Hand-over after the visit to a jobbing machine shop that buys our clamping kits

They mill and drill on cast-iron tables with several fixtures bolted down at once. To add a clamp in the middle, they now have to take fixtures off, because an ordinary T-slot nut only goes in at the end of the slot. They want a T-slot nut for a clamping stud that goes in from above, anywhere along the slot. Other customers have asked for the same, so I expect 5,000 a year.

What it has to fit:
- T-slots 12 to DIN 650: throat 12 mm (H8 or H12), cavity 19 to 21 mm wide and 8 to 9 mm high, floor at least 20 mm below the table.
- M10 right-hand studs to DIN 6379.
- The kits they already own. The section across the slot should follow DIN 508, so that stud lengths stay the same as with their square nuts.

What it has to do:
- Go in where only 35 mm of slot is open between two fixtures.
- Be set by hand, with the stud as the only handle. The operator can't see into the slot, so he must feel when it is secure, and tightening the clamp must never work it loose.
- Hold 20 kN of pull on the stud, and stand 10,000 clampings.
- Live with chips in the slot and splashed coolant, indoors. They wipe and oil their clamping gear weekly.

Price: middle of the range. They will pay more than for a plain nut, but it isn't a luxury item.

For making it we have the usual means of a clamping-tool firm: turning, sawing, grinding, presses, welding, machining centres and finishing bowls. Outside suppliers cover forgings, castings, sintered parts, drawn sections, heat treatment and coatings.

The designer's answer:

**What the slot and the stud leave me**

The nut has to be narrow one way, to pass a 12 mm throat, and wide the other way, to sit under both lips. So it drops in, turns and stops. DIN 508 fixes the section once it is locked: 14 mm high in all, with a foot 18 mm wide and 7 mm high, and a neck 0.3 to 0.6 mm narrower than the throat. I take 11.6 mm for the neck. The two flanks that pass the throat on the way down get the same 11.6 mm.

The heights work out. The foot has 1 to 2 mm of play in the cavity. The lips are at least 20 − 9 = 11 mm thick, so a 7 mm neck stays 4 mm or more below the table.

The load is 20 kN. Hand tightening scatters, so I design and proof-test at 1.5 times that, 30 kN. With a torque factor of 0.15 to 0.20, 30 N m on the clamping nut gives 30 / (0.15 × 0.010) = 20 kN at most and 15 kN at least. That becomes the torque limit in the instructions.

**How far it should turn**

Seen from above, the neck is bounded by two pairs of parallel faces: the flanks that pass the throat, and the stop faces that lie along it when locked. The angle between the pairs is the turn, and it is my main choice.

A quarter turn makes the nut compact, only 18 mm long. But each lip then bears on just 11.6 mm of foot. With 0.3 mm edge radii, that leaves about 59 mm² on both lips, or 505 MPa at 30 kN. Its stop corners also lie close to the axis.

A sharper angle lengthens the shoulders. At 45 degrees, though, the nut is 18/sin 45 + 11.6/tan 45 = 37 mm long, and still 36 mm with its tips rounded, so it won't go into the 35 mm gap.

I settle on 55 degrees. The nut is then about 29.5 mm long, and each shoulder runs 11.6/sin 55 = 14.2 mm along its lip. Less the edge radii, they bear on 2 × 2.7 × 13.4 = 72 mm², or 410 MPa at 30 kN and 275 MPa at 20 kN. Grey iron such as GJL-250 stands about 840 MPa in compression. The price of dropping in is a bearing area about three quarters of a square nut's.

**Getting the corners past the throat**

A plain rhombus of this size measures 11.6/cos 27.5 = 13.1 mm over its blunt corners, so it jams partway round. A modest radius doesn't cure that: R1.5 still leaves 12.7 mm. I round the two blunt corners to 5.8 mm about the thread's axis. The neck then measures 11.6 mm all the way round the turn and keeps its full play.

The two sharp corners stay, with only a 0.3 mm radius, because they are the stop. They meet the throat walls just past 55 degrees: at about 56 in a 12.00 mm throat, and 56.6 in the widest one, 12.18 mm. The foot then measures 18.7 mm across, still inside the narrowest cavity of 19 mm.

The handedness matters. A right-hand stud drags the nut clockwise, so clockwise must be the way to lock. Tightening then pushes the nut harder against its stop; a mirrored nut would unlock. Turned the wrong way from the drop-in position, the sharp corners jam after about a degree, so it can't be locked the wrong way.

At 30 kN and a friction of 0.14 the thread puts about 29 N m into the nut. The stop corners are about 21 mm apart along the slot, so each takes 29 / 0.021 = 1.4 kN. On the quarter-turn nut they would be 11 mm apart and take 2.6 kN.

Where neck meets shoulder I want a radius, but sharp-edged lips must still seat flat. The play is 0.2 mm a side, so I take half of it: a 0.1 mm root, which makes 11.8 mm over the roots. At the stop corners a sharp lip then pushes the nut back about half a degree as it seats.

**The thin walls beside the thread**

This is where the nut is weakest. Slot and stud fix it: (11.6 − 10) / 2 = 0.8 mm of steel between thread root and flank. The lips push down at about 7.35 mm from the axis across the slot, which is 7.35/cos 35 = 9 mm along the flanks, and the thread pulls up each half at about 3 mm. That bends the thin walls with 15 kN × 6 mm = 90 N m.

The thread's ridges run the way of this stress, so I count a mean wall of 1.2 mm. Two walls 14 mm high give 2 × 1.2 × 14² / 6 = 78 mm³, hence 1,150 MPa at 30 kN and 770 MPa at 20 kN, and somewhat more at the countersunk top, where countersink and edge radius thin the wall to 0.25 mm at the face. The stud stiffens these walls, so it must fill nearly the whole height.

That settles the material. Tempered C45 yields at about 490 MPa and would give way at the working load. 42CrMo4, quenched and tempered to about 34 HRC, yields at about 900 MPa and is still tough. That is above the 770 MPa of the working load, but the thinner top uses up part of the difference, so only a pull test can settle it. On proof the walls yield at their upper and lower edges, though not right through: fully yielded, they carry 1.5 × 900 × 78 / 6 = 17.5 kN a side, or 35 kN in all. A taller nut would bend less, but it would no longer match the DIN 508 nuts in the kits.

The thread mustn't run right through, though. Only its friction would then carry the nut round, and past the nut's stop the stud would just screw on, down to the slot's floor. So the full thread ends 2 mm above the underside, and below that the tap's short lead leaves a turn too shallow for the stud. The pull on the stud arches the nut upwards, so down there the walls are pressed, not pulled. They are also thicker than the 1.2 mm I counted, up to (11.6 − 8.5) / 2 = 1.55 mm. My sum left out the stud's help, so it still holds; what the walls lose without the stud in those 2 mm, the proof pull has to show.

The rest is easier. The 90-degree countersink, 10.5 mm across at the top, and the shallow turn leave 14 − 1 − 2 = 11 mm of full thread. If half of that cylinder carries shear, the stress is 30,000 / (π × 10 × 11 / 2) = 174 MPa, against 540 allowed. At the shoulder's root, bending gives 15,000 × 1.55 / (14.2 × 7² / 6) = 200 MPa and shear 150 MPa, together about 330 MPa.

Under the two ends of the foot I put 2 mm chamfers, so that chips in the corners of the slot don't hold it up.

**Making 5,000 a year**

Drawn T-section, sawn askew, would save most of the milling, but a year's nuts need only some 80 m of it, too little to have a section drawn for. A forging needs dies, and its flanks, neck and shoulders would still have to be milled. Ordinary sintered steel doesn't reach 770 MPa.

So I mill it from 14 mm square bright bar, whose drawn faces stay as top and underside. A blank 31 mm long weighs 48 g and the nut 14 g, so some 170 kg of chips a year is the price of simple stock.

There are two set-ups: first the core hole and the foot, then the neck, shoulders and thread. Every outline is open to a short end mill, whose honed corners leave the 0.1 mm root. The flanks, stop faces and rounded corners carry ±0.05 mm. The hole must be well centred, as there is only 0.8 mm beside the thread. It has no tolerance of its own in the model yet, and needs one: the general ±0.1 mm could leave 0.7 mm.

Tumbling softens the edges. The thread is tapped to a set depth while the steel is soft and gauged after hardening, when the gauge must also stop short of the underside. With 0.4 mm of play in the throat, nothing needs grinding. Black oxide is about a micron thick, so the thread needs no allowance for it, and it holds oil.

There are no bought parts and nothing to assemble here. The user cleans the slot, screws the stud in by hand until it stops, lines up the flanks, lowers the nut, turns it clockwise to the stop, then fits strap, washer and nut.

**Check against the brief**

- DIN 650 slot: met. It drops in at 11.6 mm and turns at 11.8 mm over the roots, in a 12 mm throat. The foot needs 18.7 mm of the 19 at its nominal size. If every tolerance went against it, it could just touch the cavity walls and stop there instead, still under both lips.
- M10 stud: met, with about 11 mm of full thread.
- DIN 508 section: met, at 18, 7, 14 and 11.6 mm.
- 35 mm of open slot: met, at 29.5 mm going in and under 32 mm as it turns.
- Tightening can't work it loose: met, with a stop at 55 to 57 degrees clockwise.
- Set by hand and felt: to be tested. The stud ends in the shallow turn and takes the nut firmly round with it. Even 0.5 N m from the fingers then presses each stop corner against its wall with 0.5 / 0.021 = 24 N, where thread friction alone would leave the stop faint. A tug upwards shows whether the nut has caught.
- 20 kN: to be tested. The walls have little room at 770 MPa, and I expect the 0.1 mm root at the rounded corners to yield locally even at this load. At 30 kN the edges of the walls come out above yield, at 1,150 against 900 MPa. So the steel needs a harder temper, unless a proof pull on first articles, with a thread gauge afterwards, shows that the stud's help keeps the thread true.
- 10,000 clampings: to be tested. I have no fatigue figure for that root or for the thin walls, nor a wear figure for the shallow turn.
- Chips and coolant: to be tested. Oiled black oxide is modest protection and relies on the weekly oiling.
- Middle price: not costed. Milling, hardening and blackening have to be priced before release.

Two weak spots are still open. An 8.8 stud takes about 34 kN and a 10.9 stud 48 kN, both above the nut's 30 kN, so the nut sets the limit and the 30 N m matters. An overtightened nut could crack and let go of the work, so the instructions must call for a torque wrench. The shops still have to be asked whether they use one; if they don't, the nut needs steel strong enough to outlast the stud. And a stud driven hard could force its way through the shallow turn to the slot's floor, where it would jack the nut up and could break the lips. So the instructions say to set the stud by hand only, and before release the shallow turn must withstand a stud driven against it with the full 30 N m.

design.py (build123d, millimetres) builds the pieces and their assembly, and ends with product, the parts list, where each made piece names the folder of its shop programs. Its other words: order: each copy with the way it comes from, and how far; part_of: the larger machine; yearly: how many are made in a year; spec: the ratings, loads, sizes and flows of such a product; tolerances: datums, sizes and fits that matter, by piece.

FILE: design.py
"""Rhombic T-slot nut M10 x 12: it drops into the slot from above and turns clockwise under the lips."""
from build123d import *


SLOT_W = 12  # throat of the DIN 650 T-slot 12
NECK_W = SLOT_W - 0.4  # DIN 508 allows 0.3 to 0.6 under the throat; the flanks are as far apart
NECK_TOL = 0.05  # plus or minus, on each face that stands in the throat
FOOT_W = 18  # DIN 508
FOOT_H = 7  # DIN 508
HEIGHT = 14  # DIN 508
NECK_H = HEIGHT - FOOT_H
NECK_MID = FOOT_H + NECK_H / 2
FOOT_CHAMFER = 2
TURN = 55  # acute angle of the rhombus, and the turn from dropping in to the stop
SKEW = 90 - TURN
SWING_R = NECK_W / 2  # the neck's obtuse corners, rounded broadly to keep its play as it turns
ROOT_R = 0.1  # between neck and shoulder: within the neck's play, so that sharp lips seat flat
ROOT_LAND = 0.12  # carries that radius out to the flanks
EDGE_R = 0.3
THREAD_D = 10  # ISO metric M10-6H, for a DIN 6379 stud
PITCH = 1.5
CORE_D = THREAD_D - PITCH
RUNOUT = 2  # from the underside to the full thread: the stud ends here, so that it turns the nut and stays off the floor
SINK_D = 10.5
SINK_ANGLE = 90


def make_nut():
    """Stands on z = 0 about its thread, with its flanks along x."""
    with BuildPart() as nut:
        # The neck: its obtuse corners are rounded about the thread, the acute ones stop the turn
        with BuildSketch(Plane.XY.offset(FOOT_H)) as neck:
            Rectangle(2 * FOOT_W, NECK_W)
            Rectangle(2 * FOOT_W, NECK_W, rotation=TURN, mode=Mode.INTERSECT)
            fillet(neck.vertices().sort_by(Axis.X)[1:3], SWING_R)
            fillet(neck.vertices().sort_by_distance((0, 0))[-2:], EDGE_R)
        extrude(amount=NECK_H)
        fillet(nut.edges().group_by(Axis.Z)[-1], EDGE_R)

        # Its root blends into a base that lies within the foot
        root = nut.edges().group_by(Axis.Z)[0]
        with BuildSketch(Plane.XY.offset(FOOT_H)):
            offset(neck.sketch_local, ROOT_LAND)
        extrude(amount=-2 * EDGE_R)
        fillet(root, ROOT_R)

        # The foot's section, run along the slot as the nut lies when it is locked
        with BuildPart() as foot:
            with BuildSketch(Plane.XZ.rotated((0, 0, -SKEW))) as profile:
                Rectangle(FOOT_W, FOOT_H, align=(Align.CENTER, Align.MIN))
                chamfer(profile.vertices().group_by(Axis.Y)[0], FOOT_CHAMFER)
            extrude(amount=FOOT_W, both=True)
            Box(2 * FOOT_W, NECK_W, 3 * HEIGHT, mode=Mode.INTERSECT)
            fillet(foot.edges(), EDGE_R)

        # Two flanks, between which the whole nut passes the throat
        Box(2 * FOOT_W, NECK_W, 3 * HEIGHT, mode=Mode.INTERSECT)

        # The thread stops short of the underside; its shallow last turn is drawn as plain core hole
        with Locations(Pos(Z=HEIGHT)):
            CounterSinkHole(THREAD_D / 2, SINK_D / 2, depth=HEIGHT - RUNOUT, counter_sink_angle=SINK_ANGLE)
            Hole(CORE_D / 2)
    return nut.part


if __name__ == "__main__":
    assembly = Compound(children=[
        Location((0, 0, 0)) * make_nut(),  # Nut-1
    ])

product = {
    "name": f"Rhombic T-slot nut M{THREAD_D} x {SLOT_W}",
    "yearly": 5000,
    "part_of": "machine table with T-slots",
    "pieces": {"Nut": {
        "folder": "nut", "material": "alloy steel 42CrMo4", "finish": "blackened steel",
        "threads": [{"male": False, "d": THREAD_D, "pitch": PITCH, "from": [0, 0, RUNOUT], "to": [0, 0, HEIGHT]}]}},
    "order": [{"put": ["Nut-1"]}],
    "tolerances": {"Nut": {
        "general": "ISO 2768-mK",
        "datums": [[FOOT_W / 2, 0, FOOT_H], [0, -NECK_W / 2, FOOT_H / 2]],  # shoulder, flank
        "features": [
            {"at": [0, NECK_W / 2, FOOT_H / 2], "place": NECK_TOL},  # other flank
            *[{"at": Vector(NECK_W / 2, SWING_R, NECK_MID).rotate(Axis.Z, end - SKEW), "place": NECK_TOL}
              for end in (0, 180)],  # stop faces
            {"at": Vector(0, SWING_R, NECK_MID).rotate(Axis.Z, TURN / 2), "size": [-NECK_TOL, NECK_TOL]}]}},  # corners
    "spec": {
        "size": [None, NECK_W, HEIGHT],
        "grams": 14,
        # It has the square T-nut's outline as seen along the slot, but in full only in a cut through the thread's axis
        "mates": [["Nut-1", f"T-nut {SLOT_W}", [0, 0, FOOT_H], Vector(1, 0, 0).rotate(Axis.Z, TURN)],
                  ["Nut-1", f"M{THREAD_D}"]],
        # The thread's ridges and the stud in them stiffen the thin walls, so the stud must fill the whole thread.
        # The force acts along the whole thread and goes through the shoulders into the lips
        "loads": [{"on": "Nut-1", "newtons": 30000, "way": [0, 0, 1], "at": [0, 0, FOOT_H]}],
    },
}
